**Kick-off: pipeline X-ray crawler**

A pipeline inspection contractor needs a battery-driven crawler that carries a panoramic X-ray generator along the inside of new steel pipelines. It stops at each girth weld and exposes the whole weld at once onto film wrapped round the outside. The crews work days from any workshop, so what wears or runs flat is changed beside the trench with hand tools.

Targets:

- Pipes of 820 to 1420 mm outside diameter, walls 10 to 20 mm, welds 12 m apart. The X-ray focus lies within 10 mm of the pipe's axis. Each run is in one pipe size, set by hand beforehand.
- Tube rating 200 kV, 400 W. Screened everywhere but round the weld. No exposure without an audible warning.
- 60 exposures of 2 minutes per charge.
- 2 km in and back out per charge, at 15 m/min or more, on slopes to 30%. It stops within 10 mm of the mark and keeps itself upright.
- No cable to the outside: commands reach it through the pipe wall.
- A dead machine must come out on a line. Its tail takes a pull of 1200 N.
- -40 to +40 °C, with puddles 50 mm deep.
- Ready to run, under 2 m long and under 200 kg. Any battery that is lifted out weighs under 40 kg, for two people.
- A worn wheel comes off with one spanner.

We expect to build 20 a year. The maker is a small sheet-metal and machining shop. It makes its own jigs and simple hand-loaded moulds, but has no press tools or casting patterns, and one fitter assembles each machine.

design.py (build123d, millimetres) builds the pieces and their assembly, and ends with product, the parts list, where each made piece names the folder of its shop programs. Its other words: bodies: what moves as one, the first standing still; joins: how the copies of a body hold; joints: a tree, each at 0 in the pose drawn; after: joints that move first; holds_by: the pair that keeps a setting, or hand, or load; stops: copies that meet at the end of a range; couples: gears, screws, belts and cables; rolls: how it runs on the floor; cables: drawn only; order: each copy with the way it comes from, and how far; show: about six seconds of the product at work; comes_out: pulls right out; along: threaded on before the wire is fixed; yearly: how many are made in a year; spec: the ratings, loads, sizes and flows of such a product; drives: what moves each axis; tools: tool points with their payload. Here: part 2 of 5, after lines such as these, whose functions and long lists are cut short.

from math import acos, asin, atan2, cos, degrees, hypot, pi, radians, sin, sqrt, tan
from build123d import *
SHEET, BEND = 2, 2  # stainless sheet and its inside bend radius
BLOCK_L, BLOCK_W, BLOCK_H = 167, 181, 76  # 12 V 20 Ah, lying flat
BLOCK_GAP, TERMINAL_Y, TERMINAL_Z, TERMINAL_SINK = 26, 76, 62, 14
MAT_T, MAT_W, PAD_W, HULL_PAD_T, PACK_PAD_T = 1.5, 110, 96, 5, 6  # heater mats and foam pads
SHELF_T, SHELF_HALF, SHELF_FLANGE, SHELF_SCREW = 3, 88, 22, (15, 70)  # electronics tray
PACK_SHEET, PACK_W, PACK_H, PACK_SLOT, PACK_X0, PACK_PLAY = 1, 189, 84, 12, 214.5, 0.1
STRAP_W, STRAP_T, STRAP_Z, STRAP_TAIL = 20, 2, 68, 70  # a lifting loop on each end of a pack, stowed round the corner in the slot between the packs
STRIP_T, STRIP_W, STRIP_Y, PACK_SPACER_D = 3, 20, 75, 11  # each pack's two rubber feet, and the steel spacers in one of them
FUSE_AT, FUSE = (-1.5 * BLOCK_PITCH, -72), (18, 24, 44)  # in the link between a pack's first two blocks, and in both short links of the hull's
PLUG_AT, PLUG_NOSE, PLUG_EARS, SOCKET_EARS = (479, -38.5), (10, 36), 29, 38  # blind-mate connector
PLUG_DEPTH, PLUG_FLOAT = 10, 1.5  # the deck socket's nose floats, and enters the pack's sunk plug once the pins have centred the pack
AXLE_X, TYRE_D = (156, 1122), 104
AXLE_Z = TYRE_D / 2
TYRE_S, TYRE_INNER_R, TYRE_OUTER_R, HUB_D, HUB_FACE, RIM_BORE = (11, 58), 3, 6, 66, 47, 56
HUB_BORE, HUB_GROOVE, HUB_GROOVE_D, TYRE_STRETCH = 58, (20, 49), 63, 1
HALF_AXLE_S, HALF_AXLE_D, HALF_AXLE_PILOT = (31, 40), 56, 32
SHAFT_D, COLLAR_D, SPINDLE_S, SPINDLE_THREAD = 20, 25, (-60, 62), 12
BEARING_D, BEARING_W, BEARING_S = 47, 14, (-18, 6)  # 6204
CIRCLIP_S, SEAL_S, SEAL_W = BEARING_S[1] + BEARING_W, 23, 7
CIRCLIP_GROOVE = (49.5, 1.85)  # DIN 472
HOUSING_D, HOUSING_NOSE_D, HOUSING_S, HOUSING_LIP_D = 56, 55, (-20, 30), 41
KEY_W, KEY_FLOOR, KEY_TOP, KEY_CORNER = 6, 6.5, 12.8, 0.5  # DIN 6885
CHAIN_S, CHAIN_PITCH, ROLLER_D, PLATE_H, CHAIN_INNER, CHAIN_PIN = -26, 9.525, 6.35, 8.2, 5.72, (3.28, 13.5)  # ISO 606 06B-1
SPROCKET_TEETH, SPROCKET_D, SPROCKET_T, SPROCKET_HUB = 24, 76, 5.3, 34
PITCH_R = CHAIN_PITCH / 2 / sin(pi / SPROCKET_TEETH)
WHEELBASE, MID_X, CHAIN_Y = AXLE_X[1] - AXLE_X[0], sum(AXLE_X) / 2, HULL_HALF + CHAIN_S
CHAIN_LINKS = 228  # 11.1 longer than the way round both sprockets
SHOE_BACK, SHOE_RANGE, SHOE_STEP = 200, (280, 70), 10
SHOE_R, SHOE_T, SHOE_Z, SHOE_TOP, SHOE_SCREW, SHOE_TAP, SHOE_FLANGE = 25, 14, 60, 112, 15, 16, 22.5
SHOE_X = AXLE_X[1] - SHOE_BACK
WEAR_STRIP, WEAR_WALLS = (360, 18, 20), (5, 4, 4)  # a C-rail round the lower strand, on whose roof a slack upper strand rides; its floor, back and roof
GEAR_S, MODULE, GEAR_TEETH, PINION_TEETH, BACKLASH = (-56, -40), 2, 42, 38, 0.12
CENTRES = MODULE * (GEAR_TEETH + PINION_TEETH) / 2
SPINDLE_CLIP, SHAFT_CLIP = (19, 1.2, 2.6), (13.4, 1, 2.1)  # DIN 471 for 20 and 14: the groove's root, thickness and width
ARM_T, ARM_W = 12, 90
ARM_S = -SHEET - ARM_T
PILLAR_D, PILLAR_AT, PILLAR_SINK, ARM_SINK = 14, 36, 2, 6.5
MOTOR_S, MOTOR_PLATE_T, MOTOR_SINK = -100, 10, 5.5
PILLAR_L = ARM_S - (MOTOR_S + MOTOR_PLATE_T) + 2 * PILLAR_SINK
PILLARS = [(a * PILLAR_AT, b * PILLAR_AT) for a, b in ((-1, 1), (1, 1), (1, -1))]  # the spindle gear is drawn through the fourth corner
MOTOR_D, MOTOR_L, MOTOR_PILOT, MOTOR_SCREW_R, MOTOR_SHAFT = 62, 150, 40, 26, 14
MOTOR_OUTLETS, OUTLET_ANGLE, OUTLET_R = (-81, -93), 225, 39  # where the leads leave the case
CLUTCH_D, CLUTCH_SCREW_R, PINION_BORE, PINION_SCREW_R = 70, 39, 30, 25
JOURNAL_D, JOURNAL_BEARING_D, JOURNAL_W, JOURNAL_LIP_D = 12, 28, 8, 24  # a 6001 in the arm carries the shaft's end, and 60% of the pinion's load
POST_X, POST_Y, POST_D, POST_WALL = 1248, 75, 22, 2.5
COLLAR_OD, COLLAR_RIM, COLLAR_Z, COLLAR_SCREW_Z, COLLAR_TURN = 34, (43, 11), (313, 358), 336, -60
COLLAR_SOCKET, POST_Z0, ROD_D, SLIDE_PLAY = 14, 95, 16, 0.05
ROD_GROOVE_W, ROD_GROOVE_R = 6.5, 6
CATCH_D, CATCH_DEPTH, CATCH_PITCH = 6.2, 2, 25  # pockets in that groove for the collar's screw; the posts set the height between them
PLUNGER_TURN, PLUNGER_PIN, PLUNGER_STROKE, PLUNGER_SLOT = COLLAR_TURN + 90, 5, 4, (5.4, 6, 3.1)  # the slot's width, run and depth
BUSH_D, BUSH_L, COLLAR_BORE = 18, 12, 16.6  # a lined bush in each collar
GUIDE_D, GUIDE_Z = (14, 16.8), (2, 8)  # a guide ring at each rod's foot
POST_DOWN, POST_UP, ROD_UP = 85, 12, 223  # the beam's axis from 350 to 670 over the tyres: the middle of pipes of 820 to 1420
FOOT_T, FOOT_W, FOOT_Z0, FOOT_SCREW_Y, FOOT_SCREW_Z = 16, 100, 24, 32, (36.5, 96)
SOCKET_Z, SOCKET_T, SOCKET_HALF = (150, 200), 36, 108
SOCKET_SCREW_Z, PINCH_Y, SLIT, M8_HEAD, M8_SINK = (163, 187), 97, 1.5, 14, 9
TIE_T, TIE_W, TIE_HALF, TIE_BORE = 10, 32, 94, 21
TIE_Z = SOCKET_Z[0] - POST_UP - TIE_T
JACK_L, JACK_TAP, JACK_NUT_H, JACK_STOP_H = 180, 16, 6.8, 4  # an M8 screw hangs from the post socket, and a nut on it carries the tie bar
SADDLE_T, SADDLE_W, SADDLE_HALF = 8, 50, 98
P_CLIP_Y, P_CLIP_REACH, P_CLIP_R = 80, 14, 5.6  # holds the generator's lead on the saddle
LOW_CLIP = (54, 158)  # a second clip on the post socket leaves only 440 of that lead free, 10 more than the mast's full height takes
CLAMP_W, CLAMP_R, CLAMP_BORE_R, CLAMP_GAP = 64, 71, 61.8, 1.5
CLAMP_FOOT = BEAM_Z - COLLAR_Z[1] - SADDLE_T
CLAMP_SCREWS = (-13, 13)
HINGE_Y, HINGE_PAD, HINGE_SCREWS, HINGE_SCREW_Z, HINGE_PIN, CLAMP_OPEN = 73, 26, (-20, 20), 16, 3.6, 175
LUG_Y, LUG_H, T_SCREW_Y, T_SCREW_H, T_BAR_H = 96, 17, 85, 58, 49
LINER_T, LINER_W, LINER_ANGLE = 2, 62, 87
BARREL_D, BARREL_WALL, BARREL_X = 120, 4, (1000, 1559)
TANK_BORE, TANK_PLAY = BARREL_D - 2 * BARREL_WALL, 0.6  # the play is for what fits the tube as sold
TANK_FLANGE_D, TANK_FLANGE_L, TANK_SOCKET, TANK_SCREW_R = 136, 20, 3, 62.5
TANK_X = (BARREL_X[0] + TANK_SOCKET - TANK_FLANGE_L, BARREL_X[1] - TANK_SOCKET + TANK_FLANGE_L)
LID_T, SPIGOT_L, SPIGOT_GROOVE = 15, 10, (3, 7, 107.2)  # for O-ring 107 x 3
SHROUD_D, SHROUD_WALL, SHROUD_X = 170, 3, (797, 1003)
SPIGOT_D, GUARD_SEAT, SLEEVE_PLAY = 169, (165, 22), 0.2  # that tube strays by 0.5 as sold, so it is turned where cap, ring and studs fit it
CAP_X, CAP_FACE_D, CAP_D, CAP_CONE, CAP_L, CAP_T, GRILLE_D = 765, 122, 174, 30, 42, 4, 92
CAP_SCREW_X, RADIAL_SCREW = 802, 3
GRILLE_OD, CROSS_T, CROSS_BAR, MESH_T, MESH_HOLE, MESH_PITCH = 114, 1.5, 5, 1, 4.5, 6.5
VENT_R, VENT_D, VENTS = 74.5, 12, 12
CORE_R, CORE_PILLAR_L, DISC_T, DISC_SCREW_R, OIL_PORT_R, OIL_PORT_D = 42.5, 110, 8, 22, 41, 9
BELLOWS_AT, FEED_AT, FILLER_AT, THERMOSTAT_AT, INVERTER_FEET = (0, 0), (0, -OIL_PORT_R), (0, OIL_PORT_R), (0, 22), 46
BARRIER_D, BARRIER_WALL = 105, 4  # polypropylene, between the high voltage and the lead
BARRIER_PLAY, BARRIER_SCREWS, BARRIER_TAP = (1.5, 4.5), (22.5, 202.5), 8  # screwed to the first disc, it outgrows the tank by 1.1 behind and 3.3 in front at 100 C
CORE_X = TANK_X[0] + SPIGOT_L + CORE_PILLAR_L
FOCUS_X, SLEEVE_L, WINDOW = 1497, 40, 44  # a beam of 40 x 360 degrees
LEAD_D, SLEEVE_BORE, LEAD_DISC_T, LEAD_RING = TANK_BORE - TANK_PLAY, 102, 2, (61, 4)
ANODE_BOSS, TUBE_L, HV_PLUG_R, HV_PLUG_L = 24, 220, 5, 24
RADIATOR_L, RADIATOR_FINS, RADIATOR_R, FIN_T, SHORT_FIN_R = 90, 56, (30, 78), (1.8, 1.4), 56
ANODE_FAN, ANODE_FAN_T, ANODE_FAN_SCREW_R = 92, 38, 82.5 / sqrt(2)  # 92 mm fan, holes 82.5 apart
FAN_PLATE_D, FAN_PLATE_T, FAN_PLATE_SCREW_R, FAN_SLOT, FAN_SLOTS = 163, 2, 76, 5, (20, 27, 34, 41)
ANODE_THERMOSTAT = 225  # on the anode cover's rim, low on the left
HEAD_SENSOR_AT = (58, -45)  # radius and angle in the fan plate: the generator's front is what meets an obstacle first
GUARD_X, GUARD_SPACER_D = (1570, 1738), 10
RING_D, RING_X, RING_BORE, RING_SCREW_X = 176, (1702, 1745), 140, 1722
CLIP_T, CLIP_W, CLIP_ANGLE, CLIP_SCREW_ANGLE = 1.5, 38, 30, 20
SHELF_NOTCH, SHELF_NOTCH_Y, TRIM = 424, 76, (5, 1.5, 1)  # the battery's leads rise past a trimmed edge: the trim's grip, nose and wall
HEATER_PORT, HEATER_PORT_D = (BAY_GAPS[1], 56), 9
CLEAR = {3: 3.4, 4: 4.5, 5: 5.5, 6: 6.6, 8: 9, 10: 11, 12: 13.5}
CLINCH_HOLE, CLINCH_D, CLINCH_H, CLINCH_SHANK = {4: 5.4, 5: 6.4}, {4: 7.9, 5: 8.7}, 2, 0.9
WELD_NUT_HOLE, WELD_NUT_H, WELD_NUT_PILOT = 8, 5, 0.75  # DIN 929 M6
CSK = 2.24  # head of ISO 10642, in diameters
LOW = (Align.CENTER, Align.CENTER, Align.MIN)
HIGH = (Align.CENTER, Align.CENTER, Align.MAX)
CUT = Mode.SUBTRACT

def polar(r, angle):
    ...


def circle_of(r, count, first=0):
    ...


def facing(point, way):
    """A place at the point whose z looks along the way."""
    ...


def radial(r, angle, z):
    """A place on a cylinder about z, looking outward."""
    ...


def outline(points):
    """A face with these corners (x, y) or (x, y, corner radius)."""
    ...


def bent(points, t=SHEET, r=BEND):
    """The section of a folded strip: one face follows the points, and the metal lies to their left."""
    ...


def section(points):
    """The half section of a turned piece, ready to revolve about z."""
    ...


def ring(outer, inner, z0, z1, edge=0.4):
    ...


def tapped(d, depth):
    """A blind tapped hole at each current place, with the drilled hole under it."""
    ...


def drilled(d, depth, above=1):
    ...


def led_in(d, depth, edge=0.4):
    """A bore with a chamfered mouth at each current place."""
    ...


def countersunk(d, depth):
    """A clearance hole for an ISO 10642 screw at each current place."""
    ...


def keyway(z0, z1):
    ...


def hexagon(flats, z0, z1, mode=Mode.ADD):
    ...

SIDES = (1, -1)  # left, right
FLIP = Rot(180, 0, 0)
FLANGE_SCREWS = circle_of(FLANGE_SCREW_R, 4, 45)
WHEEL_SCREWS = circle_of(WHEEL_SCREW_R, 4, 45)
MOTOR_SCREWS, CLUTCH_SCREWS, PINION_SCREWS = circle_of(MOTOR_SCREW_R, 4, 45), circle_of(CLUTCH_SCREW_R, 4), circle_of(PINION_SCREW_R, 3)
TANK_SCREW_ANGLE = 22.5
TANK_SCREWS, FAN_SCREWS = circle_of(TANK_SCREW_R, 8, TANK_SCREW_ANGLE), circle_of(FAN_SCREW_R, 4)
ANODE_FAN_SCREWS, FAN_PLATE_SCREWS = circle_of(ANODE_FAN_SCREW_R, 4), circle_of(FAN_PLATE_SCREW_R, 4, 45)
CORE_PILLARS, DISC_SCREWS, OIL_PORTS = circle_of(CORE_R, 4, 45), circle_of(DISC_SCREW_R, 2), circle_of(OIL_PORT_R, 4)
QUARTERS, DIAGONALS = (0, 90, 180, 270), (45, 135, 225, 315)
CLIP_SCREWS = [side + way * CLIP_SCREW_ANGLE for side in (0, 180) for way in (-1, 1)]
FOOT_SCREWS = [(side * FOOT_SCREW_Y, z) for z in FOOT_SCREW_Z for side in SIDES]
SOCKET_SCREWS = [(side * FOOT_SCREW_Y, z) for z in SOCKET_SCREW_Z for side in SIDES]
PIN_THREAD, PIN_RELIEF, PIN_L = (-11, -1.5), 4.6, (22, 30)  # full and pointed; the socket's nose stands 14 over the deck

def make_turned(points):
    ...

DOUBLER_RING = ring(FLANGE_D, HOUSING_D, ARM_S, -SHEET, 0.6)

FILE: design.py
def make_doubler_ring():
    with BuildPart() as doubler:
        revolve(section(DOUBLER_RING), Axis.Z)
        with Locations(*FLANGE_SCREWS):
            Hole(3)
    return doubler.part


TOOTH_S = (CHAIN_S - SPROCKET_T / 2, CHAIN_S + SPROCKET_T / 2)
SPROCKET = [
    (SHAFT_D / 2, GEAR_S[1], 0.5), (SPROCKET_HUB / 2, GEAR_S[1], 0.5), (SPROCKET_HUB / 2, TOOTH_S[0]), (SPROCKET_D / 2, TOOTH_S[0], 0.8), (SPROCKET_D / 2, TOOTH_S[1], 0.8),
    (SPROCKET_HUB / 2, TOOTH_S[1]), (SPROCKET_HUB / 2, BEARING_S[0] - 3), (14.2, BEARING_S[0]), (SHAFT_D / 2, BEARING_S[0], 0.5)]


def sprocket_teeth():
    """The ISO 606 outline, a little past the blank's rim; a gap lies on x."""
    seat, edges = 0.505 * ROLLER_D + 0.1, []
    root, foot = Vector(PITCH_R - seat, 0), Vector(PITCH_R, 0) + Vector(polar(seat, 120))
    flank, tip = Vector(polar(PITCH_R + 0.4, 5.9)), Vector(polar(SPROCKET_D / 2 + 0.3, 6.55))
    other = lambda p: Vector(p.X, -p.Y)
    for k in range(SPROCKET_TEETH):
        at = lambda p, more=0: p.rotate(Axis.Z, (k + more) * 360 / SPROCKET_TEETH)
        edges += [Edge.make_three_point_arc(at(other(tip)), at(other(flank)), at(other(foot))), Edge.make_three_point_arc(at(other(foot)), at(root), at(foot)),
                  Edge.make_three_point_arc(at(foot), at(flank), at(tip)), Edge.make_line(at(tip), at(other(tip), 1))]
    return Face(Wire(edges))


def make_sprocket():
    with BuildPart() as sprocket:
        revolve(section(SPROCKET), Axis.Z)
        extrude(sprocket_teeth(), GEAR_S[1] - 1, dir=(0, 0, 1), mode=Mode.INTERSECT)
        keyway(GEAR_S[1], BEARING_S[0])
    return sprocket.part


def gear_teeth(teeth):
    """A 20 degree involute outline, a little past the blank's rim; a tooth lies on x."""
    pitch = MODULE * teeth / 2
    base, root, tip = pitch * cos(radians(20)), pitch - 1.25 * MODULE, pitch + MODULE + 0.1
    involute = lambda r: tan(acos(base / r)) - acos(base / r)
    half = lambda r: degrees((pi * MODULE / 2 - BACKLASH) / 2 / pitch + involute(pitch) - involute(r))
    edges, start = [], max(root + 0.7, base)
    for k in range(teeth):
        at = lambda r, angle: Vector(polar(r, k * 360 / teeth + angle))
        floor = half(start) + degrees(0.55 / root)
        for way in (-1, 1):
            edges += [Edge.make_line(at(root, way * floor), at(start, way * half(start))), Edge.make_three_point_arc(*[at(r, way * half(r)) for r in (start, pitch, tip)])]
        edges += [Edge.make_line(at(tip, -half(tip)), at(tip, half(tip))), Edge.make_line(at(root, floor), at(root, 360 / teeth - floor))]
    return Face(Wire(edges))


GEAR = ring(MODULE * (GEAR_TEETH + 2), SHAFT_D, *GEAR_S, 0.5)
PINION = ring(MODULE * (PINION_TEETH + 2), PINION_BORE, *GEAR_S, 0.5)


def make_spindle_gear():
    with BuildPart() as gear:
        revolve(section(GEAR), Axis.Z)
        extrude(gear_teeth(GEAR_TEETH), GEAR_S[0] - 1, dir=(0, 0, 1), mode=Mode.INTERSECT)
        keyway(*GEAR_S)
    return gear.part


def make_pinion():
    with BuildPart() as pinion:
        revolve(section(PINION), Axis.Z)
        extrude(gear_teeth(PINION_TEETH), GEAR_S[0] - 1, dir=(0, 0, 1), mode=Mode.INTERSECT)
        with Locations(*PINION_SCREWS):
            Hole(CLEAR[5] / 2)
    return pinion.part


HALF_AXLE = [
    (SHAFT_D / 2, HALF_AXLE_S[0], 0.6), (HALF_AXLE_D / 2 - 0.25, HALF_AXLE_S[0], 0.5), (HALF_AXLE_D / 2 - 0.25, HALF_AXLE_S[1], 0.5), (HALF_AXLE_PILOT / 2 - 0.025, HALF_AXLE_S[1]),
    (HALF_AXLE_PILOT / 2 - 0.025, HUB_FACE, 0.6), (SHAFT_D / 2, HUB_FACE, 0.4)]


def make_half_axle():
    with BuildPart() as axle:
        revolve(section(HALF_AXLE), Axis.Z)
        keyway(HALF_AXLE_S[0], HUB_FACE)
        with Locations(*WHEEL_SCREWS):
            Hole(2.5)
    return axle.part


WHEEL_HUB = [
    (HUB_BORE / 2, TYRE_S[0], 0.5), (HUB_D / 2, TYRE_S[0], 0.5), (HUB_D / 2, HUB_GROOVE[0]), (HUB_GROOVE_D / 2, HUB_GROOVE[0]), (HUB_GROOVE_D / 2, HUB_GROOVE[1]), (HUB_D / 2, HUB_GROOVE[1]),
    (HUB_D / 2, TYRE_S[1], 0.8), (RIM_BORE / 2, TYRE_S[1], 1.5), (RIM_BORE / 2, HUB_FACE), (HALF_AXLE_PILOT / 2, HUB_FACE), (HALF_AXLE_PILOT / 2, HALF_AXLE_S[1], 0.6), (HUB_BORE / 2, HALF_AXLE_S[1])]


def make_wheel_hub():
    with BuildPart() as hub:
        revolve(section(WHEEL_HUB), Axis.Z)
        with Locations(*WHEEL_SCREWS):
            Hole(CLEAR[5] / 2)
    return hub.part


def make_tyre():
    """85 Shore, stretched by 3% onto the hub's two knurled lands, its rib in the groove between them; the outer shoulder runs on the pipe's wall."""
    bore, rib, (s0, s1), (g0, g1) = HUB_D / 2 - TYRE_STRETCH, HUB_GROOVE_D / 2 - TYRE_STRETCH, TYRE_S, HUB_GROOVE
    with BuildPart() as tyre:
        revolve(Plane.XZ * outline([(bore, s0), (TYRE_D / 2, s0, TYRE_INNER_R), (TYRE_D / 2, s1, TYRE_OUTER_R), (bore, s1), (bore, g1 - 0.1), (rib, g1 - 0.6), (rib, g0 + 0.6), (bore, g0 + 0.1)]), Axis.Z)
    return tyre.part


# ================================================================ motor groups and chains
ARM_OUTLINE = [(-ARM_W / 2, -ARM_W / 2, ARM_W / 2), (CENTRES + ARM_W / 2, -ARM_W / 2, 9), (CENTRES + ARM_W / 2, ARM_W / 2, 9), (-ARM_W / 2, ARM_W / 2, ARM_W / 2)]
ARM_PILLARS = [(CENTRES + x, y) for x, y in PILLARS]
JOURNAL_SEAT = JOURNAL_W + 0.5  # the gearbox locates the shaft, so this bearing floats
PLATE_OUTLINE = [(a * ARM_W / 2, b * ARM_W / 2, 9) for a, b in ((-1, -1), (1, -1), (1, 1), (-1, 1))]


def make_motor_arm():
    """z = 0 is its inner face."""
    with BuildPart() as arm:
        extrude(outline(ARM_OUTLINE), ARM_T)
        Hole(HOUSING_D / 2)
        chamfer(arm.edges().filter_by(GeomType.CIRCLE).filter_by(lambda e: abs(e.radius - HOUSING_D / 2) < 0.01), 0.4)
        with Locations(*FLANGE_SCREWS):
            Hole(3)
        with Locations(*[(*p, ARM_T) for p in ARM_PILLARS]):
            CounterBoreHole(CLEAR[6] / 2, 5.5, ARM_SINK)
        with Locations(*[Pos(*p) * FLIP for p in ARM_PILLARS]):
            drilled(PILLAR_D, PILLAR_SINK)
        with Locations(Pos(CENTRES, 0) * FLIP):
            led_in(JOURNAL_BEARING_D, JOURNAL_SEAT)
            drilled(JOURNAL_LIP_D, ARM_T)
    return arm.part


def make_motor_plate():
    """z = 0 bears on the gearbox."""
    with BuildPart() as plate:
        extrude(outline(PLATE_OUTLINE), MOTOR_PLATE_T)
        Hole(MOTOR_PILOT / 2)
        chamfer(plate.edges().filter_by(GeomType.CIRCLE).filter_by(lambda e: abs(e.radius - MOTOR_PILOT / 2) < 0.01), 0.4)
        with Locations(*[(*p, MOTOR_PLATE_T) for p in MOTOR_SCREWS]):
            CounterBoreHole(CLEAR[5] / 2, 4.75, MOTOR_SINK)
        with Locations(*[(*p, MOTOR_PLATE_T) for p in PILLARS]):
            CounterBoreHole(CLEAR[6] / 2, PILLAR_D / 2, PILLAR_SINK)
        with Locations(*CLUTCH_SCREWS):
            Hole(2)
    return plate.part


PILLAR, PILLAR_TAP = [(0, 0), (PILLAR_D / 2 - 0.025, 0, 0.5), (PILLAR_D / 2 - 0.025, PILLAR_L, 0.5), (0, PILLAR_L)], 15


def make_motor_pillar():
    with BuildPart() as pillar:
        revolve(section(PILLAR), Axis.Z)
        with Locations(FLIP, Pos(0, 0, PILLAR_L)):
            tapped(6, PILLAR_TAP)
    return pillar.part


SHOE_AT = (SHOE_X - MID_X, SHOE_Z - AXLE_Z)  # from the middle between the axles
CHAIN_DIPS = [  # how steeply the upper strand falls from the rear and from the front sprocket to the shoe, in radians
    asin((PITCH_R + SHOE_R + PLATE_H / 2) / hypot(run, SHOE_AT[1])) - atan2(SHOE_AT[1], run) for run in (WHEELBASE - SHOE_BACK, SHOE_BACK)]


def chain_line(out):
    """The chain's way round both sprockets and under the shoe, so far outside the pitch line."""
    r, end, (rear, front) = PITCH_R + out, WHEELBASE / 2 + PITCH_R + out, CHAIN_DIPS
    rear_top, front_top = (r * tan(pi / 4 + dip / 2) for dip in CHAIN_DIPS)
    x = (rear_top - front_top + end * (tan(front) - tan(rear))) / (tan(rear) + tan(front))
    return outline([(-end, -r, r), (end, -r, r), (end, front_top, r), (x, rear_top - (x + end) * tan(rear), SHOE_R + PLATE_H / 2 - out), (-end, rear_top, r)])


SHOE_H = SHOE_TOP - SHOE_Z
SHOE_OUTLINE = [(-SHOE_R, -SHOE_R, SHOE_R), (SHOE_R, -SHOE_R, SHOE_R), (SHOE_R, SHOE_H, 1), (-SHOE_R, SHOE_H, 1)]
SHOE_SCREWS = [facing((way * SHOE_SCREW, SHOE_H, SHOE_T / 2), (0, 1, 0)) for way in (-1, 1)]


def make_chain_shoe():
    """Its origin is the centre of its nose."""
    with BuildPart() as shoe:
        extrude(outline(SHOE_OUTLINE), SHOE_T)
        with Locations(*SHOE_SCREWS):
            tapped(6, SHOE_TAP)
    return shoe.part


def rail_outline():
    """x = 0 is its back, which lies against the chain guard."""
    (length, width, height), (floor, back, roof) = WEAR_STRIP, WEAR_WALLS
    return [(0, 0), (width, 0), (width, floor), (back, floor), (back, height - roof), (width, height - roof), (width, height), (0, height)]


def make_wear_strip():
    with BuildPart() as strip:
        extrude(outline(rail_outline()), WEAR_STRIP[0])
    return strip.part


# ================================================================ mast
def make_mast_foot():
    with BuildPart() as foot:
        with BuildSketch():
            with Locations((0, FOOT_Z0)):
                RectangleRounded(FOOT_W, SOCKET_Z[1] - FOOT_Z0, 5, align=(Align.CENTER, Align.MIN))
        extrude(amount=FOOT_T)
        with Locations(*FOOT_SCREWS[:2]):
            Hole(CLEAR[8] / 2)
        with Locations(*[(*p, FOOT_T) for p in FOOT_SCREWS[2:]]):
            CounterBoreHole(CLEAR[8] / 2, M8_HEAD / 2, M8_SINK)
        with Locations(*SOCKET_SCREWS):
            Hole(4)
    return foot.part


SOCKET_H, SOCKET_MID = SOCKET_Z[1] - SOCKET_Z[0], sum(SOCKET_Z) / 2
LOW_CLIP_AT, P_CLIP_TAP = (LOW_CLIP[0], LOW_CLIP[1] - SOCKET_MID), 8


def make_post_socket():  # a split clamp for each post; z points forward
    with BuildPart() as socket:
        with BuildSketch():
            RectangleRounded(2 * SOCKET_HALF, SOCKET_H, 3)
        extrude(amount=SOCKET_T)
        with Locations(*[facing((side * POST_Y, SOCKET_H / 2, SOCKET_T / 2), (0, 1, 0)) for side in SIDES]):
            led_in(POST_D, SOCKET_H)
        with Locations(*[(side * (POST_Y + SOCKET_HALF) / 2, 0, SOCKET_T / 2) for side in SIDES]):
            Box(SOCKET_HALF - POST_Y, SOCKET_H, SLIT, mode=CUT)
        with Locations(*[(y, z - SOCKET_MID, SOCKET_T) for y, z in SOCKET_SCREWS]):
            CounterBoreHole(CLEAR[8] / 2, M8_HEAD / 2, M8_SINK)
        with Locations(*[(side * PINCH_Y, 0, SOCKET_T) for side in SIDES]):
            CounterBoreHole(CLEAR[8] / 2, M8_HEAD / 2, M8_SINK, SOCKET_T / 2)
            Hole(4)
        with Locations(facing((0, SOCKET_H / 2, SOCKET_T / 2), (0, 1, 0))):  # the jack screw's thread is at the bottom
            drilled(8, SOCKET_H)
            drilled(CLEAR[8], SOCKET_H - JACK_TAP)
        with Locations((*LOW_CLIP_AT, SOCKET_T)):
            tapped(4, P_CLIP_TAP)
    return socket.part


POST_L, ROD_L = COLLAR_Z[0] + COLLAR_SOCKET - POST_Z0, COLLAR_Z[1] - POST_Z0
POST_STEP = TIE_Z + TIE_T - POST_Z0  # the tie bar goes up to this shoulder
POST_TUBE = [(POST_D / 2 - POST_WALL, 0, 0.4), (TIE_BORE / 2 - 0.05, 0, 0.8), (TIE_BORE / 2 - 0.05, POST_STEP), ((POST_D - SLIDE_PLAY) / 2, POST_STEP),
             ((POST_D - SLIDE_PLAY) / 2, POST_L, 0.4), (POST_D / 2 - POST_WALL, POST_L)]


def make_post_tube():
    return make_turned(POST_TUBE)


TIE_SCREWS = [facing((0, side * TIE_HALF, TIE_T / 2), (0, side, 0)) for side in SIDES]


def make_tie_bar():  # joins the posts and stops them both ways
    with BuildPart() as bar:
        with BuildSketch():
            RectangleRounded(TIE_W, 2 * TIE_HALF, 6)
        extrude(amount=TIE_T)
        with Locations(*[(0, side * POST_Y) for side in SIDES]):
            Hole(TIE_BORE / 2)
        Hole(CLEAR[8] / 2)  # for the jack screw
        with Locations(*TIE_SCREWS):
            drilled(5, TIE_W / 2)
    return bar.part


COLLAR_H = COLLAR_Z[1] - COLLAR_Z[0]
POST_COLLAR = [(POST_D / 2, 0, 0.5), (COLLAR_OD / 2, 0, 1.5), (COLLAR_OD / 2, COLLAR_H - COLLAR_RIM[1] - 2), (COLLAR_RIM[0] / 2, COLLAR_H - COLLAR_RIM[1] + 1), (COLLAR_RIM[0] / 2, COLLAR_H, 0.6),
               (BUSH_D / 2, COLLAR_H, 0.5), (BUSH_D / 2, COLLAR_H - BUSH_L), (COLLAR_BORE / 2, COLLAR_H - BUSH_L), (COLLAR_BORE / 2, COLLAR_SOCKET), (POST_D / 2, COLLAR_SOCKET)]
COLLAR_TAPS = {d: radial(COLLAR_OD / 2, angle, COLLAR_SCREW_Z - COLLAR_Z[0]) for d, angle in ((6, 0), (8, PLUNGER_TURN - COLLAR_TURN))}  # for its screw and the plunger


def make_post_collar():
    with BuildPart() as collar:
        revolve(section(POST_COLLAR), Axis.Z)
        for d, place in COLLAR_TAPS.items():
            with Locations(place):
                drilled(d, COLLAR_OD / 2 - ROD_GROOVE_R)
    return collar.part


ROD_GROOVE, ROD_TAP = (COLLAR_SCREW_Z - POST_Z0 - ROD_UP - 3, COLLAR_SCREW_Z - POST_Z0 + 5), 15
CATCH_Z = range(ROD_GROOVE[0] + 4, ROD_GROOVE[1], CATCH_PITCH)  # the plunger carries the rod by a slot's upper end, with a pocket before the screw
CATCHES = [facing((ROD_GROOVE_R, 0, z), (1, 0, 0)) for z in CATCH_Z[:-1]]
ROD_R = (ROD_D - SLIDE_PLAY) / 2
POST_ROD = [(0, 0), (ROD_R, 0, 0.5), (ROD_R, GUIDE_Z[0]), (GUIDE_D[0] / 2, GUIDE_Z[0]), (GUIDE_D[0] / 2, GUIDE_Z[1]), (ROD_R, GUIDE_Z[1]), (ROD_R, ROD_L, 0.6), (0, ROD_L)]


def make_post_rod():  # toughened bar; the collar's screw enters a pocket of its groove, whose lower end is the stop
    with BuildPart() as rod:
        revolve(section(POST_ROD), Axis.Z)
        with BuildSketch(Plane.YZ.offset(ROD_GROOVE_R)):
            with Locations((0, sum(ROD_GROOVE) / 2)):
                SlotOverall(ROD_GROOVE[1] - ROD_GROOVE[0], ROD_GROOVE_W, rotation=90)
        extrude(amount=ROD_D / 2, mode=CUT)
        with Locations(*CATCHES):
            drilled(CATCH_D, CATCH_DEPTH)
        width, run, depth = PLUNGER_SLOT
        with BuildSketch(Plane.XZ.offset(-ROD_D / 2)):
            with Locations(*[(0, z - run / 2) for z in CATCH_Z]):
                SlotCenterToCenter(run, width, rotation=90)
        extrude(amount=depth, mode=CUT)
        with Locations((0, 0, ROD_L)):
            tapped(8, ROD_TAP)
    return rod.part


P_CLIP_SEAT = Plane(origin=(SADDLE_W / 2, P_CLIP_Y, SADDLE_T / 2), x_dir=(0, 1, 0), z_dir=(1, 0, 0)).location


def make_saddle_plate():
    with BuildPart() as plate:
        with BuildSketch():
            RectangleRounded(SADDLE_W, 2 * SADDLE_HALF, 12)
        extrude(amount=SADDLE_T)
        with Locations((0, -POST_Y, SADDLE_T)):
            countersunk(8, SADDLE_T)
        with Locations((0, POST_Y)):  # the left rod finds its own place in a plain hole
            Hole(CLEAR[8] / 2)
        with Locations(*[(x, 0) for x in CLAMP_SCREWS]):
            Hole(3)
        with Locations(P_CLIP_SEAT):
            tapped(4, P_CLIP_TAP)
    return plate.part


def clamp_section(way):
    """A half ring, above (1) or below (-1) the axis, with the hinge's pad on the right and the screw's lug on the left."""
    with BuildSketch(mode=Mode.PRIVATE) as half:
        Circle(CLAMP_R)
        touch = degrees(atan2(HINGE_PAD, -HINGE_Y) - acos(CLAMP_R / hypot(HINGE_Y, HINGE_PAD)))
        add(outline([(0, 0), (-HINGE_Y, 0), (-HINGE_Y, way * HINGE_PAD), polar(CLAMP_R, way * touch)]))
        add(outline([(0, 0), (LUG_Y, 0), (LUG_Y, way * LUG_H, 3), (0, way * LUG_H)]))
        fillet(half.vertices().filter_by(lambda v: abs(v.Y - way * LUG_H) < 0.01 and 0 < v.X < CLAMP_R), 8.5)
        Circle(CLAMP_BORE_R, mode=CUT)
        far = CLAMP_R + 1 if way > 0 else -CLAMP_FOOT
        add(outline([(-100, way * CLAMP_GAP), (100, way * CLAMP_GAP), (100, far), (-100, far)]), mode=Mode.INTERSECT)
    return half.sketch


def hinge_screws(way):
    return [facing((-HINGE_Y, way * HINGE_SCREW_Z, z), (-1, 0, 0)) for z in HINGE_SCREWS]


def lug_hole(way):
    return facing((T_SCREW_Y, way * LUG_H, 0), (0, way, 0))


HINGE_TAP, SADDLE_SCREWS = 8, [facing((0, -CLAMP_BORE_R, z), (0, 1, 0)) for z in CLAMP_SCREWS]


def make_clamp_half(way):
    with BuildPart() as half:
        extrude(clamp_section(way), CLAMP_W / 2, both=True)
        with Locations(*hinge_screws(way)):
            tapped(4, HINGE_TAP)
        with Locations(lug_hole(way)):
            drilled(CLEAR[8] if way > 0 else 8, LUG_H)
        if way < 0:
            with Locations(*SADDLE_SCREWS):
                countersunk(6, CLAMP_R - CLAMP_BORE_R)
    return half.part


def make_upper_clamp():
    return make_clamp_half(1)


def make_lower_clamp():
    return make_clamp_half(-1)


def curved_strip(r, t, angle):
    """The section of a strip rolled to the inside radius r, over the angle to each side of x."""
    arcs = [Edge.make_three_point_arc(*[polar(radius, a) for a in (-angle, 0, angle)]) for radius in (r, r + t)]
    return Face(Wire(arcs + [Edge.make_line(polar(r, a), polar(r + t, a)) for a in (-angle, angle)]))


def make_clamp_liner():
    with BuildPart() as liner:
        extrude(curved_strip(CLAMP_BORE_R - LINER_T, LINER_T, LINER_ANGLE), LINER_W / 2, both=True)
    return liner.part


T_THREAD, T_RELIEF, TOMMY_HOLE = (-2 * LUG_H, -2.5), 6.2, 7.98
T_SCREW = [(0, T_THREAD[0]), (4, T_THREAD[0], 0.9), (4, T_THREAD[1]), (T_RELIEF / 2, T_THREAD[1]), (T_RELIEF / 2, 0), (7, 0, 0.4),
           (7, T_BAR_H - 10), (9.75, T_BAR_H - 10, 0.8), (9.75, T_SCREW_H, 1.2), (0, T_SCREW_H)]


def make_clamp_screw():
    with BuildPart() as screw:
        revolve(section(T_SCREW), Axis.Z)
        with Locations(radial(10, 0, T_BAR_H)):
            drilled(TOMMY_HOLE, 20)
    return screw.part


# ================================================================ generator
def make_barrel():
    with BuildPart() as barrel:
        Cylinder(BARREL_D / 2, BARREL_X[1] - BARREL_X[0], align=LOW)
        Hole(TANK_BORE / 2)
    return barrel.part


TANK_TAP = 12
TANK_FLANGE = [  # z = 0 is the face for the lid
    (TANK_BORE / 2, 0, 1), (TANK_FLANGE_D / 2, 0, 0.5), (TANK_FLANGE_D / 2, -TANK_FLANGE_L, 2), ((BARREL_D + TANK_PLAY) / 2, -TANK_FLANGE_L, 0.4),
    ((BARREL_D + TANK_PLAY) / 2, TANK_SOCKET - TANK_FLANGE_L), (TANK_BORE / 2, TANK_SOCKET - TANK_FLANGE_L)]


def make_tank_flange():
    with BuildPart() as collar:
        revolve(section(TANK_FLANGE), Axis.Z)
        with Locations(*TANK_SCREWS):
            tapped(5, TANK_TAP)
    return collar.part


def tank_lid(outer, bore):
    """A lid on z = 0 with its spigot and O-ring groove toward +z."""
    r, (z0, z1, root) = TANK_BORE / 2 - 0.04, SPIGOT_GROOVE
    return [(bore / 2, -LID_T, 0.8) if bore else (0, -LID_T), (outer / 2, -LID_T, 0.5), (outer / 2, 0, 0.5), (r, 0), (r, z0), (root / 2, z0), (root / 2, z1), (r, z1), (r, SPIGOT_L, 0.8),
            (bore / 2, SPIGOT_L, 1) if bore else (0, SPIGOT_L)]


SHROUD_BORE = SHROUD_D - 2 * SHROUD_WALL
HEAD_SEAT_D, HEAD_D = SHROUD_BORE + 1.6, SHROUD_BORE + 1.3  # the shroud is bored for the head
TANK_HEAD, ANODE_COVER = tank_lid(HEAD_D, 0), tank_lid(TANK_FLANGE_D, ANODE_BOSS)
HEAD_PORTS = [(BELLOWS_AT, 12), (FEED_AT, 12), (FILLER_AT, 10)]
HEAD_TAPS = [(-INVERTER_FEET, 0), (INVERTER_FEET, 0), THERMOSTAT_AT]
RIM_TAP, HEAD_TAP = 9, 9
*SPACER_SEATS, THERMOSTAT_SEAT = [radial(TANK_FLANGE_D / 2, a, -LID_T / 2) for a in (*QUARTERS, ANODE_THERMOSTAT)]


def make_tank_head():
    with BuildPart() as head:
        revolve(section(TANK_HEAD), Axis.Z)
        with Locations(*TANK_SCREWS):
            Hole(CLEAR[5] / 2)
        with Locations(*circle_of(VENT_R, VENTS)):
            Hole(VENT_D / 2)
        for point, d in HEAD_PORTS:
            with Locations(point):
                Hole(d / 2)
        with Locations(*[(*p, SPIGOT_L) for p in CORE_PILLARS]):
            tapped(5, HEAD_TAP)
        with Locations(*[Pos(*p, -LID_T) * FLIP for p in HEAD_TAPS]):
            tapped(4, HEAD_TAP)
        with Locations(*[radial(HEAD_D / 2, a, -LID_T / 2) for a in DIAGONALS]):
            tapped(RADIAL_SCREW, RIM_TAP)
    return head.part


def make_anode_cover():
    with BuildPart() as cover:
        revolve(section(ANODE_COVER), Axis.Z)
        with Locations(*TANK_SCREWS):
            Hole(CLEAR[5] / 2)
        with Locations(*SPACER_SEATS):
            tapped(6, RIM_TAP + 1)
        with Locations(THERMOSTAT_SEAT):
            tapped(4, RIM_TAP)
    return cover.part


def radiator_outline():
    (core, tip), (root, edge), points = RADIATOR_R, FIN_T, []
    for k in range(RADIATOR_FINS):
        end = tip if k % (RADIATOR_FINS // len(TANK_SCREWS)) else SHORT_FIN_R
        fin = [(core, -root / 2), (end, -edge / 2), (end, edge / 2), (core, root / 2)]
        points += [tuple(Vector(p).rotate(Axis.Z, TANK_SCREW_ANGLE + k * 360 / RADIATOR_FINS))[:2] for p in fin]
    return points


def make_radiator():
    with BuildPart() as radiator:
        extrude(outline(radiator_outline()), RADIATOR_L)
        Hole(CLEAR[12] / 2)
    return radiator.part


LINING_X = TANK_X[0] + SPIGOT_L + LEAD_DISC_T + 0.5

BARRIER_X = (TANK_X[0] + SPIGOT_L + LEAD_DISC_T + BARRIER_PLAY[0], FOCUS_X - WINDOW / 2 - SLEEVE_L - BARRIER_PLAY[1])
BARRIER_SEATS = [radial(BARRIER_D / 2, a, CORE_X + DISC_T / 2 - BARRIER_X[0]) for a in BARRIER_SCREWS]
DISC_R = BARRIER_D / 2 - BARRIER_WALL - 0.3
DISC_SEATS = [radial(DISC_R, a, DISC_T / 2) for a in BARRIER_SCREWS]


def make_barrier():
    with BuildPart() as barrier:
        Cylinder(BARRIER_D / 2, BARRIER_X[1] - BARRIER_X[0], align=LOW)
        Hole(BARRIER_D / 2 - BARRIER_WALL)
        with Locations(*BARRIER_SEATS):
            countersunk(3, BARRIER_WALL + 1)
    return barrier.part


def make_core_disc():  # centres the high-voltage stack and lets the oil by
    with BuildPart() as disc:
        with BuildSketch():
            Circle(DISC_R)
            for d, points in ((CLEAR[5], CORE_PILLARS + DISC_SCREWS), (OIL_PORT_D, OIL_PORTS), (CLEAR[10], [(0, 0)])):
                with Locations(*points):
                    Circle(d / 2, mode=CUT)
        extrude(amount=DISC_T)
        with Locations(*DISC_SEATS):
            tapped(3, BARRIER_TAP)
    return disc.part


SHROUD_L, GUARD_L = SHROUD_X[1] - SHROUD_X[0], GUARD_X[1] - GUARD_X[0]
HEAD_SCREW_X, SPACER_X = TANK_X[0] - LID_T / 2, TANK_X[1] + LID_T / 2
HEAD_SEAT = TANK_X[0] - LID_T - SHROUD_X[0]
CAP_SPIGOT, RING_SPIGOT = CAP_X + CAP_L - SHROUD_X[0] + 0.5, RING_X[0] - GUARD_X[0] - 0.5  # where the turned ends stop
FAN_SHROUD = [(SHROUD_BORE / 2, 0), (SPIGOT_D / 2, 0, 0.5), (SPIGOT_D / 2, CAP_SPIGOT), (SHROUD_D / 2, CAP_SPIGOT), (SHROUD_D / 2, SHROUD_L, 1.2),
              (HEAD_SEAT_D / 2, SHROUD_L, 0.5), (HEAD_SEAT_D / 2, HEAD_SEAT), (SHROUD_BORE / 2, HEAD_SEAT)]
ANODE_GUARD = [(GUARD_SEAT[0] / 2, 0, 0.8), (SHROUD_D / 2, 0), (SHROUD_D / 2, RING_SPIGOT), (SPIGOT_D / 2, RING_SPIGOT), (SPIGOT_D / 2, GUARD_L, 0.5),
               (SHROUD_BORE / 2, GUARD_L), (SHROUD_BORE / 2, GUARD_SEAT[1]), (GUARD_SEAT[0] / 2, GUARD_SEAT[1])]
SOCKET_R = (SPIGOT_D + SLEEVE_PLAY) / 2  # of cap and ring


def make_sleeve(wall, sunk, threaded):
    """A length of the 170 tube with countersunk and tapped holes, each (angle, z)."""
    with BuildPart() as sleeve:
        revolve(section(wall), Axis.Z)
        with Locations(*[radial(SHROUD_D / 2, *p) for p in sunk]):
            countersunk(RADIAL_SCREW, SHROUD_WALL + 1)
        with Locations(*[radial(SHROUD_D / 2, *p) for p in threaded]):
            drilled(RADIAL_SCREW, SHROUD_WALL + 1)
    return sleeve.part


SHROUD_HOLES = ([(a, HEAD_SCREW_X - SHROUD_X[0]) for a in DIAGONALS], [(a, CAP_SCREW_X - SHROUD_X[0]) for a in QUARTERS])
GUARD_HOLES = ([(a, SPACER_X - GUARD_X[0]) for a in QUARTERS], [(a, RING_SCREW_X - GUARD_X[0]) for a in CLIP_SCREWS])


def make_fan_shroud():
    return make_sleeve(FAN_SHROUD, *SHROUD_HOLES)


def make_anode_guard():
    return make_sleeve(ANODE_GUARD, *GUARD_HOLES)


FAN_CAP = [
    (GRILLE_D / 2, 0, 0.6), (CAP_FACE_D / 2, 0), (CAP_D / 2, CAP_CONE), (CAP_D / 2, CAP_L, 0.5), (SOCKET_R, CAP_L, 0.4), (SOCKET_R, SHROUD_X[0] - CAP_X),
    (SHROUD_BORE / 2, SHROUD_X[0] - CAP_X), (GRILLE_OD / 2 + 1, CAP_T + 1), (GRILLE_OD / 2 + 1, CAP_T), (GRILLE_D / 2, CAP_T)]


def make_fan_cap():
    with BuildPart() as cap:
        revolve(section(FAN_CAP), Axis.Z)
        with Locations(*[(*p, CAP_T) for p in FAN_SCREWS]):
            drilled(CLEAR[4], CAP_T)
        with Locations(*[radial(CAP_D / 2, a, CAP_SCREW_X - CAP_X) for a in QUARTERS]):
            drilled(CLEAR[RADIAL_SCREW], 3)
    return cap.part


def make_grille_cross():
    with BuildPart() as cross:
        with BuildSketch():
            Circle(GRILLE_OD / 2)
            Circle(GRILLE_D / 2, mode=CUT)
            Rectangle(GRILLE_D + 2, CROSS_BAR)
            Rectangle(CROSS_BAR, GRILLE_D + 2)
            Circle(6)
            with Locations(*FAN_SCREWS):
                Circle(CLEAR[4] / 2, mode=CUT)
        extrude(amount=CROSS_T)
    return cross.part


def make_grille_mesh():
    rows = [(k - 5.5) * MESH_PITCH + (1.5 if k > 5 else -1.5) for k in range(12)]
    with BuildPart() as mesh:
        with BuildSketch():
            Circle(GRILLE_OD / 2)
            with Locations(*[(x, y) for x in rows for y in rows if 9 < hypot(x, y) < GRILLE_D / 2 - 3]):
                Circle(MESH_HOLE / 2, mode=CUT)
            with Locations(*FAN_SCREWS):
                Circle(CLEAR[4] / 2, mode=CUT)
        extrude(amount=MESH_T)
    return mesh.part


GUARD_SPACER_L = round(sqrt(((GUARD_SEAT[0] - SLEEVE_PLAY) / 2) ** 2 - (GUARD_SPACER_D / 2 - 0.8) ** 2) - TANK_FLANGE_D / 2, 1)
SPACER_THREAD, SPACER_TAP = (-8, PIN_THREAD[1]), 8.5  # a stud in the anode cover, so that it stands while the guard slides over it
GUARD_SPACER = [(0, SPACER_THREAD[0]), (3, SPACER_THREAD[0], 0.7), (3, SPACER_THREAD[1]), (PIN_RELIEF / 2, SPACER_THREAD[1]), (PIN_RELIEF / 2, 0),
                (GUARD_SPACER_D / 2 - 0.2, 0), (GUARD_SPACER_D / 2 - 0.2, GUARD_SPACER_L, 0.6), (0, GUARD_SPACER_L)]
RING_L, RING_SOCKET = RING_X[1] - RING_X[0], GUARD_X[1] - RING_X[0]
GUARD_RING = [(SOCKET_R, 0, 0.5), (RING_D / 2, 0, 0.8), (RING_D / 2, RING_L, 2.5), (RING_BORE / 2, RING_L, 1), (RING_BORE / 2, RING_SOCKET), (SOCKET_R, RING_SOCKET)]


def make_guard_spacer():
    with BuildPart() as spacer:
        revolve(section(GUARD_SPACER), Axis.Z)
        with Locations((0, 0, GUARD_SPACER_L)):
            tapped(RADIAL_SCREW, SPACER_TAP)
    return spacer.part


def make_guard_ring():
    with BuildPart() as bumper:
        revolve(section(GUARD_RING), Axis.Z)
        with Locations(*[radial(RING_D / 2, a, RING_SCREW_X - RING_X[0]) for a in CLIP_SCREWS]):
            drilled(CLEAR[RADIAL_SCREW], 4)
        with Locations(*[(*p, RING_L) for p in FAN_PLATE_SCREWS]):
            drilled(3, RING_L - RING_SOCKET)
    return bumper.part


def make_fan_plate():  # carries the anode fan, keeps fingers out of it, and shuts the guard's mouth so that its air must pass the fins
    with BuildPart() as plate:
        with BuildSketch():
            Circle(FAN_PLATE_D / 2)
            for r in FAN_SLOTS[::-1]:
                Circle(r + FAN_SLOT / 2, mode=CUT)
                Circle(r - FAN_SLOT / 2)
            with PolarLocations(0, 2, angular_range=180):
                Rectangle(ANODE_FAN, 4)
            for d, points in ((CLEAR[4], ANODE_FAN_SCREWS), (CLEAR[3], FAN_PLATE_SCREWS), (12.3, [polar(*HEAD_SENSOR_AT)])):
                with Locations(*points):
                    Circle(d / 2, mode=CUT)
        extrude(amount=FAN_PLATE_T)
    return plate.part


def make_guard_clip():
    with BuildPart() as clip:
        extrude(curved_strip(RING_D / 2, CLIP_T, CLIP_ANGLE), CLIP_W / 2, both=True)
        with Locations(*[radial(RING_D / 2 + CLIP_T, a, 0) for a in CLIP_SCREWS[:2]]):
            drilled(CLEAR[RADIAL_SCREW], CLIP_T + 1)
    return clip.part


# ================================================================ standard parts
def make_screw(kind, d, length):
    """ISO 4762, 7380, 10642 or 4026, with its hexagon socket."""
    r, tip = d / 2, min(0.12 * d, 0.6)
    if kind == "ISO4762":
        across, key = {3: (5.5, 2.5), 4: (7, 3), 5: (8.5, 4), 6: (10, 5), 8: (13, 6), 12: (18, 10)}[d]
        head, top = [(r, 0), (across / 2, 0), (across / 2, d, 0.1 * d), (0, d)], d
    elif kind == "ISO7380":
        across, top, key = {3: (5.7, 1.65, 2), 4: (7.6, 2.2, 2.5), 5: (9.5, 2.75, 3), 6: (10.5, 3.3, 4), 8: (14, 4.4, 5)}[d]
        head = [(r, 0), (across / 2, 0), (across / 2, 0.15 * top), (0.44 * across, 0.48 * top), (0.34 * across, 0.8 * top), (0.23 * across, top), (0, top)]
    elif kind == "ISO10642":
        head, top, key = [(r, r - CSK * r), (CSK * r, 0), (0, 0)], 0, {3: 2, 6: 4, 8: 5}[d]
    else:
        head, top, key = [(r, 0), (0, 0)], 0, d / 2
    with BuildPart() as screw:
        revolve(section([(0, -length), (r, -length, tip), *head]), Axis.Z)
        hexagon(key, top - (0.55 if kind == "ISO4762" else 0.36) * d, top, CUT)
    return screw.part


def make_nut(d, flats, height):
    with BuildPart() as nut:
        hexagon(flats, 0, height)
        edge = flats * 0.06
        revolve(section([(d / 2, 0), (flats / 2, 0), (flats * 0.58, edge), (flats * 0.58, height - edge), (flats / 2, height), (d / 2, height)]), Axis.Z, mode=Mode.INTERSECT)
    return nut.part


def make_lock_nut():
    """ISO 7040 M6."""
    with BuildPart() as nut:
        add(make_nut(6, 10, 5.2))
        revolve(section([(3, 5.2), (4.7, 5.2), (4, 7), (3, 7)]), Axis.Z)
    return nut.part


FLANGE_NUT_H = 13


def make_flange_nut():
    with BuildPart() as nut:
        hexagon(18, 0, FLANGE_NUT_H)
        revolve(section([(6, 0), (13, 0), (13, 1.8), (9, 3.6), (6, 3.6)]), Axis.Z)
        revolve(section([(6, 0), (13, 0), (13, FLANGE_NUT_H - 3), (8, FLANGE_NUT_H), (6, FLANGE_NUT_H)]), Axis.Z, mode=Mode.INTERSECT)
    return nut.part


def make_washer(outer, inner, height):
    with BuildPart() as washer:
        Cylinder(outer / 2, height, align=LOW)
        Hole(inner / 2)
    return washer.part


def make_clinch_nut(d):
    shank, body = CLINCH_HOLE[d] / 2, CLINCH_D[d] / 2
    return make_turned([(d / 2, -CLINCH_SHANK), (shank, -CLINCH_SHANK), (shank, 0), (body, 0), (body, CLINCH_H), (d / 2, CLINCH_H)])


def make_weld_nut():
    with BuildPart() as nut:
        add(make_nut(6, 11, WELD_NUT_H))
        revolve(section(ring(WELD_NUT_HOLE - 0.1, 6, -WELD_NUT_PILOT, 1, 0.1)), Axis.Z)
    return nut.part


def make_o_ring(bore, cord):
    with BuildPart() as seal:
        Torus((bore + cord) / 2, cord / 2)
    return seal.part


def make_key(length):
    with BuildPart() as key:
        with BuildSketch(Plane.YZ):
            SlotOverall(length, KEY_W, rotation=90)
        extrude(amount=KEY_W)
        chamfer(key.edges().group_by(Axis.X)[0], KEY_CORNER)
    return key.part


def make_circlip():
    with BuildPart() as clip:
        with BuildSketch():
            Circle(CIRCLIP_GROOVE[0] / 2)
            with Locations((0.8, 0)):
                Circle(21.2, mode=CUT)
            with Locations(polar(20.6, -16), polar(20.6, 16)):
                Circle(3)
                Circle(1.25, mode=CUT)
            Rectangle(30, 5, align=(Align.MIN, Align.CENTER), mode=CUT)
        extrude(amount=1.75)
    return clip.part


def make_shaft_circlip(root, thickness, width):
    """DIN 471, as it sits in its groove."""
    with BuildPart() as clip:
        with BuildSketch():
            with Locations((-width / 4, 0)):
                Circle(root / 2 + 0.75 * width)
            with Locations(*[polar(root / 2 + 0.75 * width, angle) for angle in (-16, 16)]):
                Circle(0.8 * width)
                Circle(0.38 * width, mode=CUT)
            Circle(root / 2, mode=CUT)
            Rectangle(root, width / 2, align=(Align.MIN, Align.CENTER), mode=CUT)
        extrude(amount=thickness)
    return clip.part


def make_rod_guide():
    with BuildPart() as guide:
        revolve(section(ring(GUIDE_D[1], GUIDE_D[0], GUIDE_Z[0] + 0.1, GUIDE_Z[1] - 0.1, 0.3)), Axis.Z)
        Box(ROD_D, 1.5, 2 * ROD_D, align=(Align.MIN, Align.CENTER, Align.CENTER), mode=CUT)
    return guide.part


def make_lip_seal():
    r0, r1 = COLLAR_D / 2, BEARING_D / 2
    return make_turned([(r1, 0), (r1, SEAL_W), (r0 + 0.3, SEAL_W), (r0 + 1, 4), (r0 - 0.2, 2), (r0 + 1, 0.8), (r0 + 3, 0.8), (r0 + 3, 5), (r1 - 2, 5), (r1 - 2, 0)])


# ================================================================ bought units
def strand(start, end, links):
    """The pins between two others."""
    return [start + (end - start) * (k / links) for k in range(1, links)]


def make_chain():
    step, half = 360 / SPROCKET_TEETH, SPROCKET_TEETH // 2
    front = [Vector(WHEELBASE / 2, 0) + Vector(polar(PITCH_R, 90 - k * step)) for k in range(-1, half + 1)]
    rear = [Vector(-WHEELBASE / 2, 0) + Vector(polar(PITCH_R, 270 - k * step)) for k in range(half + 1)]
    low = Vector(SHOE_AT) + Vector(polar(SHOE_R + PLATE_H / 2, 270 + degrees(CHAIN_DIPS[1] - CHAIN_DIPS[0]) / 2))
    pins = front + strand(front[-1], rear[0], round(WHEELBASE / CHAIN_PITCH)) + rear + strand(rear[-1], low, round((low - rear[-1]).length / CHAIN_PITCH)) + [low]
    pins += strand(low, front[0], CHAIN_LINKS + 1 - len(pins))
    with BuildPart() as chain:
        with BuildSketch(Plane.XY.offset(CHAIN_INNER / 2)) as plates:
            add(chain_line(PLATE_H / 2))
            add(chain_line(-PLATE_H / 2), mode=CUT)
        with BuildSketch(Plane.XY.offset(CHAIN_INNER / 2 + 1.4)) as links:
            with Locations(*[Pos((p + q) / 2) * Rot(0, 0, degrees(atan2(q.Y - p.Y, q.X - p.X))) for p, q in zip(pins[::2], pins[1::2])]):
                SlotCenterToCenter(CHAIN_PITCH, PLATE_H - 1.2)
        extrude(amount=1.4)
        mirror(about=Plane.XY)
        with Locations(*pins):
            Cylinder(ROLLER_D / 2, CHAIN_INNER)
            Cylinder(CHAIN_PIN[0] / 2, CHAIN_PIN[1])
    return chain.part


def make_gearmotor_case():
    """z = 0 is the gearbox's flange: pilot 40, four M5 on a circle of 52."""
    r = MOTOR_D / 2
    with BuildPart() as case:
        revolve(section([
            (9, -20), (9, 3), (MOTOR_PILOT / 2 - 0.01, 3, 0.5), (MOTOR_PILOT / 2 - 0.01, 0), (r - 1, 0, 0.5), (r - 1, -12), (r + 2, -12), (r + 2, -36), (r - 1, -36), (r - 1, -62),
            (r, -62), (r, -72), (r - 0.6, -72), (r - 0.6, -130), (r, -130), (r, -MOTOR_L, 3), (0, -MOTOR_L), (0, -20)]), Axis.Z)
        with Locations(*[radial(r - 2, OUTLET_ANGLE, z) for z in MOTOR_OUTLETS]):
            Cylinder(5, OUTLET_R - r + 2, align=LOW)
        with Locations(*MOTOR_SCREWS):
            drilled(5, 10, 0)
    return case.part


CLUTCH_S = MOTOR_S + MOTOR_PLATE_T
HUB_END, SHIM_T = GEAR_S[1] - 0.5, 1


def make_gearmotor_shaft():
    r, journal, root, groove = MOTOR_SHAFT / 2 - 0.005, JOURNAL_D / 2 - 0.012, SHAFT_CLIP[0] / 2, (HUB_END + SHIM_T, HUB_END + SHIM_T + SHAFT_CLIP[1] + 0.1)
    with BuildPart() as shaft:
        revolve(section([
            (0, MOTOR_S - 19.9), (8.95, MOTOR_S - 19.9), (8.95, CLUTCH_S), (r, CLUTCH_S), (r, groove[0]), (root, groove[0]), (root, groove[1]), (r, groove[1]),
            (r, ARM_S, 0.3), (journal, ARM_S), (journal, ARM_S + JOURNAL_W, 0.6), (0, ARM_S + JOURNAL_W)]), Axis.Z)
        with BuildSketch(Plane.YZ):
            with Locations((0, CLUTCH_S + 11)):
                SlotOverall(20, 5, rotation=90)
        extrude(amount=9)
    return shaft.part


def make_clutch_field():
    with BuildPart() as field:
        revolve(section([(13.3, CLUTCH_S), (43, CLUTCH_S), (43, CLUTCH_S + 3), (CLUTCH_D / 2, CLUTCH_S + 3), (CLUTCH_D / 2, CLUTCH_S + 14), (13.3, CLUTCH_S + 14)]), Axis.Z)
        with Locations(*CLUTCH_SCREWS):
            Hole(CLEAR[4] / 2)
    return field.part


ROTOR_HUB_D = 19


def make_clutch_rotor():
    """Keyed on the gearbox's shaft; washer and circlip hold its long hub and leave the armature free."""
    with BuildPart() as rotor:
        revolve(section([
            (MOTOR_SHAFT / 2, CLUTCH_S, 0.4), (13, CLUTCH_S), (13, CLUTCH_S + 14.3), (CLUTCH_D / 2, CLUTCH_S + 14.3), (CLUTCH_D / 2, CLUTCH_S + 22),
            (ROTOR_HUB_D / 2, CLUTCH_S + 22), (ROTOR_HUB_D / 2, HUB_END), (MOTOR_SHAFT / 2, HUB_END)]), Axis.Z)
        with Locations((0, 0, CLUTCH_S)):
            Box(9.3, 5, 22, align=(Align.MIN, Align.CENTER, Align.MIN), mode=CUT)
    return rotor.part


def make_clutch_armature():
    r, bore, end = PINION_BORE / 2 - 0.015, ROTOR_HUB_D / 2 + 0.02, HUB_END - 0.5
    with BuildPart() as armature:
        revolve(section([(bore, CLUTCH_S + 22), (33, CLUTCH_S + 22), (33, GEAR_S[0]), (r, GEAR_S[0]), (r, end, 0.5), (bore, end)]), Axis.Z)
        with Locations(*[(*p, GEAR_S[0]) for p in PINION_SCREWS]):
            drilled(5, 11)
    return armature.part


TERMINALS = [facing((BLOCK_L / 2 - TERMINAL_SINK, side * TERMINAL_Y, TERMINAL_Z), (1, 0, 0)) for side in SIDES]


def make_battery():
    """Lying flat, its terminals sunk in the two upper corners of the +x face; plus is at +y."""
    with BuildPart() as block:
        with BuildSketch(Plane.YZ):
            RectangleRounded(BLOCK_W, BLOCK_H, 3, align=(Align.CENTER, Align.MIN))
        extrude(amount=BLOCK_L / 2, both=True)
        with Locations(*[(BLOCK_L / 2, side * (TERMINAL_Y + 2), TERMINAL_Z + 2) for side in SIDES]):
            Box(2 * TERMINAL_SINK, 28, 28, mode=CUT)
        with Locations(*TERMINALS):
            Cylinder(6, 4, align=LOW)
    return block.part


def make_terminal_boot():
    return make_turned([(5.9, 0), (7.5, 0), (7.5, 9, 2), (1.6, 9), (1.6, 7.5), (5.9, 7.5)])


def make_edge_trim():
    """y = 0 is the sheet's edge, z = 0 its underside."""
    grip, nose, skin = TRIM
    with BuildPart() as trim:
        with BuildSketch(Plane.YZ):
            with Locations((-grip, -skin)):
                RectangleRounded(grip + nose, SHELF_T + 2 * skin, 0.5, align=Align.MIN)
            with Locations((-grip, 0.05)):
                Rectangle(grip, SHELF_T - 0.1, align=Align.MIN, mode=CUT)
        extrude(amount=SHELF_NOTCH / 2 - 2, both=True)
    return trim.part


def make_tray_grommet():
    r = HEATER_PORT_D / 2 + 0.1
    return make_turned([(2.5, -1.5), (r + 1, -1.5, 0.8), (r + 1, 0), (r, 0), (r, SHELF_T), (r + 2, SHELF_T), (r + 2, SHELF_T + 1.5, 0.8), (2.5, SHELF_T + 1.5)])


def make_lifting_loop():
    """Two plies of webbing with an eyelet, lying folded round a pack's corner; z = 0 bears on the pack's end."""
    with BuildPart() as loop:
        extrude(Plane.XZ * bent([(-STRAP_W / 2, 0), (PACK_W / 2 + 1, 0), (PACK_W / 2 + 1, -STRAP_TAIL)], STRAP_T, 1), STRAP_W / 2, both=True)
        Hole(CLEAR[5] / 2)
    return loop.part


def make_mat(length):
    with BuildPart() as mat:
        Box(length, MAT_W, MAT_T, align=LOW)
    return mat.part


def make_fuse():
    with BuildPart() as holder:
        Box(*FUSE, align=LOW)
        fillet(holder.edges().filter_by(Axis.Z), 3)
    return holder.part


def make_tilt_sensor():
    with BuildPart() as sensor:
        Box(5, 5, 1, align=LOW)
    return sensor.part


def make_p_clip():
    """z = 0 bears on the saddle's edge; the loop's axis lies along y."""
    with BuildPart() as clip:
        with Locations((-5, 0, 0)):
            Box(P_CLIP_REACH + 5, 10, 2.5, align=(Align.MIN, Align.CENTER, Align.MIN))
        Hole(CLEAR[4] / 2)
        with Locations((P_CLIP_REACH, 0, P_CLIP_R)):
            Cylinder(P_CLIP_R - 0.1, 10, rotation=(90, 0, 0))
            Cylinder(P_CLIP_R - 1.35, 10, rotation=(90, 0, 0), mode=CUT)
    return clip.part


PLUNGER_NOSE, PLUNGER_HEX = (COLLAR_OD - COLLAR_BORE) / 2 - 0.3, 5


def make_plunger_body():
    """z = 0 bears on the collar."""
    r = PLUNGER_PIN / 2 + 0.02
    with BuildPart() as body:
        hexagon(10, 0, PLUNGER_HEX)
        Hole(1.55)
        revolve(section([(r, -PLUNGER_NOSE), (4, -PLUNGER_NOSE, 0.6), (4, 0), (r, 0)]), Axis.Z)
    return body.part


def make_plunger_pin():
    tip, r = (ROD_D - COLLAR_OD) / 2 - PLUNGER_SLOT[2] + 0.1, PLUNGER_PIN / 2
    return make_turned([(0, tip), (r, tip, 0.3), (r, -PLUNGER_STROKE), (1.5, -PLUNGER_STROKE), (1.5, PLUNGER_HEX), (5, PLUNGER_HEX), (5, PLUNGER_HEX + 5),
                        (8, PLUNGER_HEX + 7), (8, PLUNGER_HEX + 11, 1.5), (0, PLUNGER_HEX + 11)])


def make_pack_plug():
    """Stands on the pack's floor, with nothing below it; its mouth is bevelled for the socket's nose."""
    with BuildPart() as plug:
        Box(14, 2 * PLUG_EARS + 10, 6, align=LOW)
        Box(14, 46, 20, align=LOW)
        Box(PLUG_NOSE[0] + 0.4, PLUG_NOSE[1] + 0.4, PLUG_DEPTH + 1, align=LOW, mode=CUT)
        chamfer(plug.faces().sort_by(Axis.Z)[0].inner_wires()[0].edges(), 1)
        with Locations((0, -PLUG_EARS), (0, PLUG_EARS)):
            Hole(1.5)
    return plug.part


SOCKET_DROP = 24


def make_deck_socket():
    with BuildPart() as socket:
        Box(14, 2 * SOCKET_EARS + 10, 6, align=HIGH)
        Box(14, 46, SOCKET_DROP, align=HIGH)
        Box(*PLUG_NOSE, SHEET + STRIP_T + PACK_SHEET + PLUG_DEPTH, align=LOW)
        chamfer(socket.edges().group_by(Axis.Z)[-1], PLUG_FLOAT)
        with Locations((0, -SOCKET_EARS), (0, SOCKET_EARS)):
            Hole(1.5)
    return socket.part
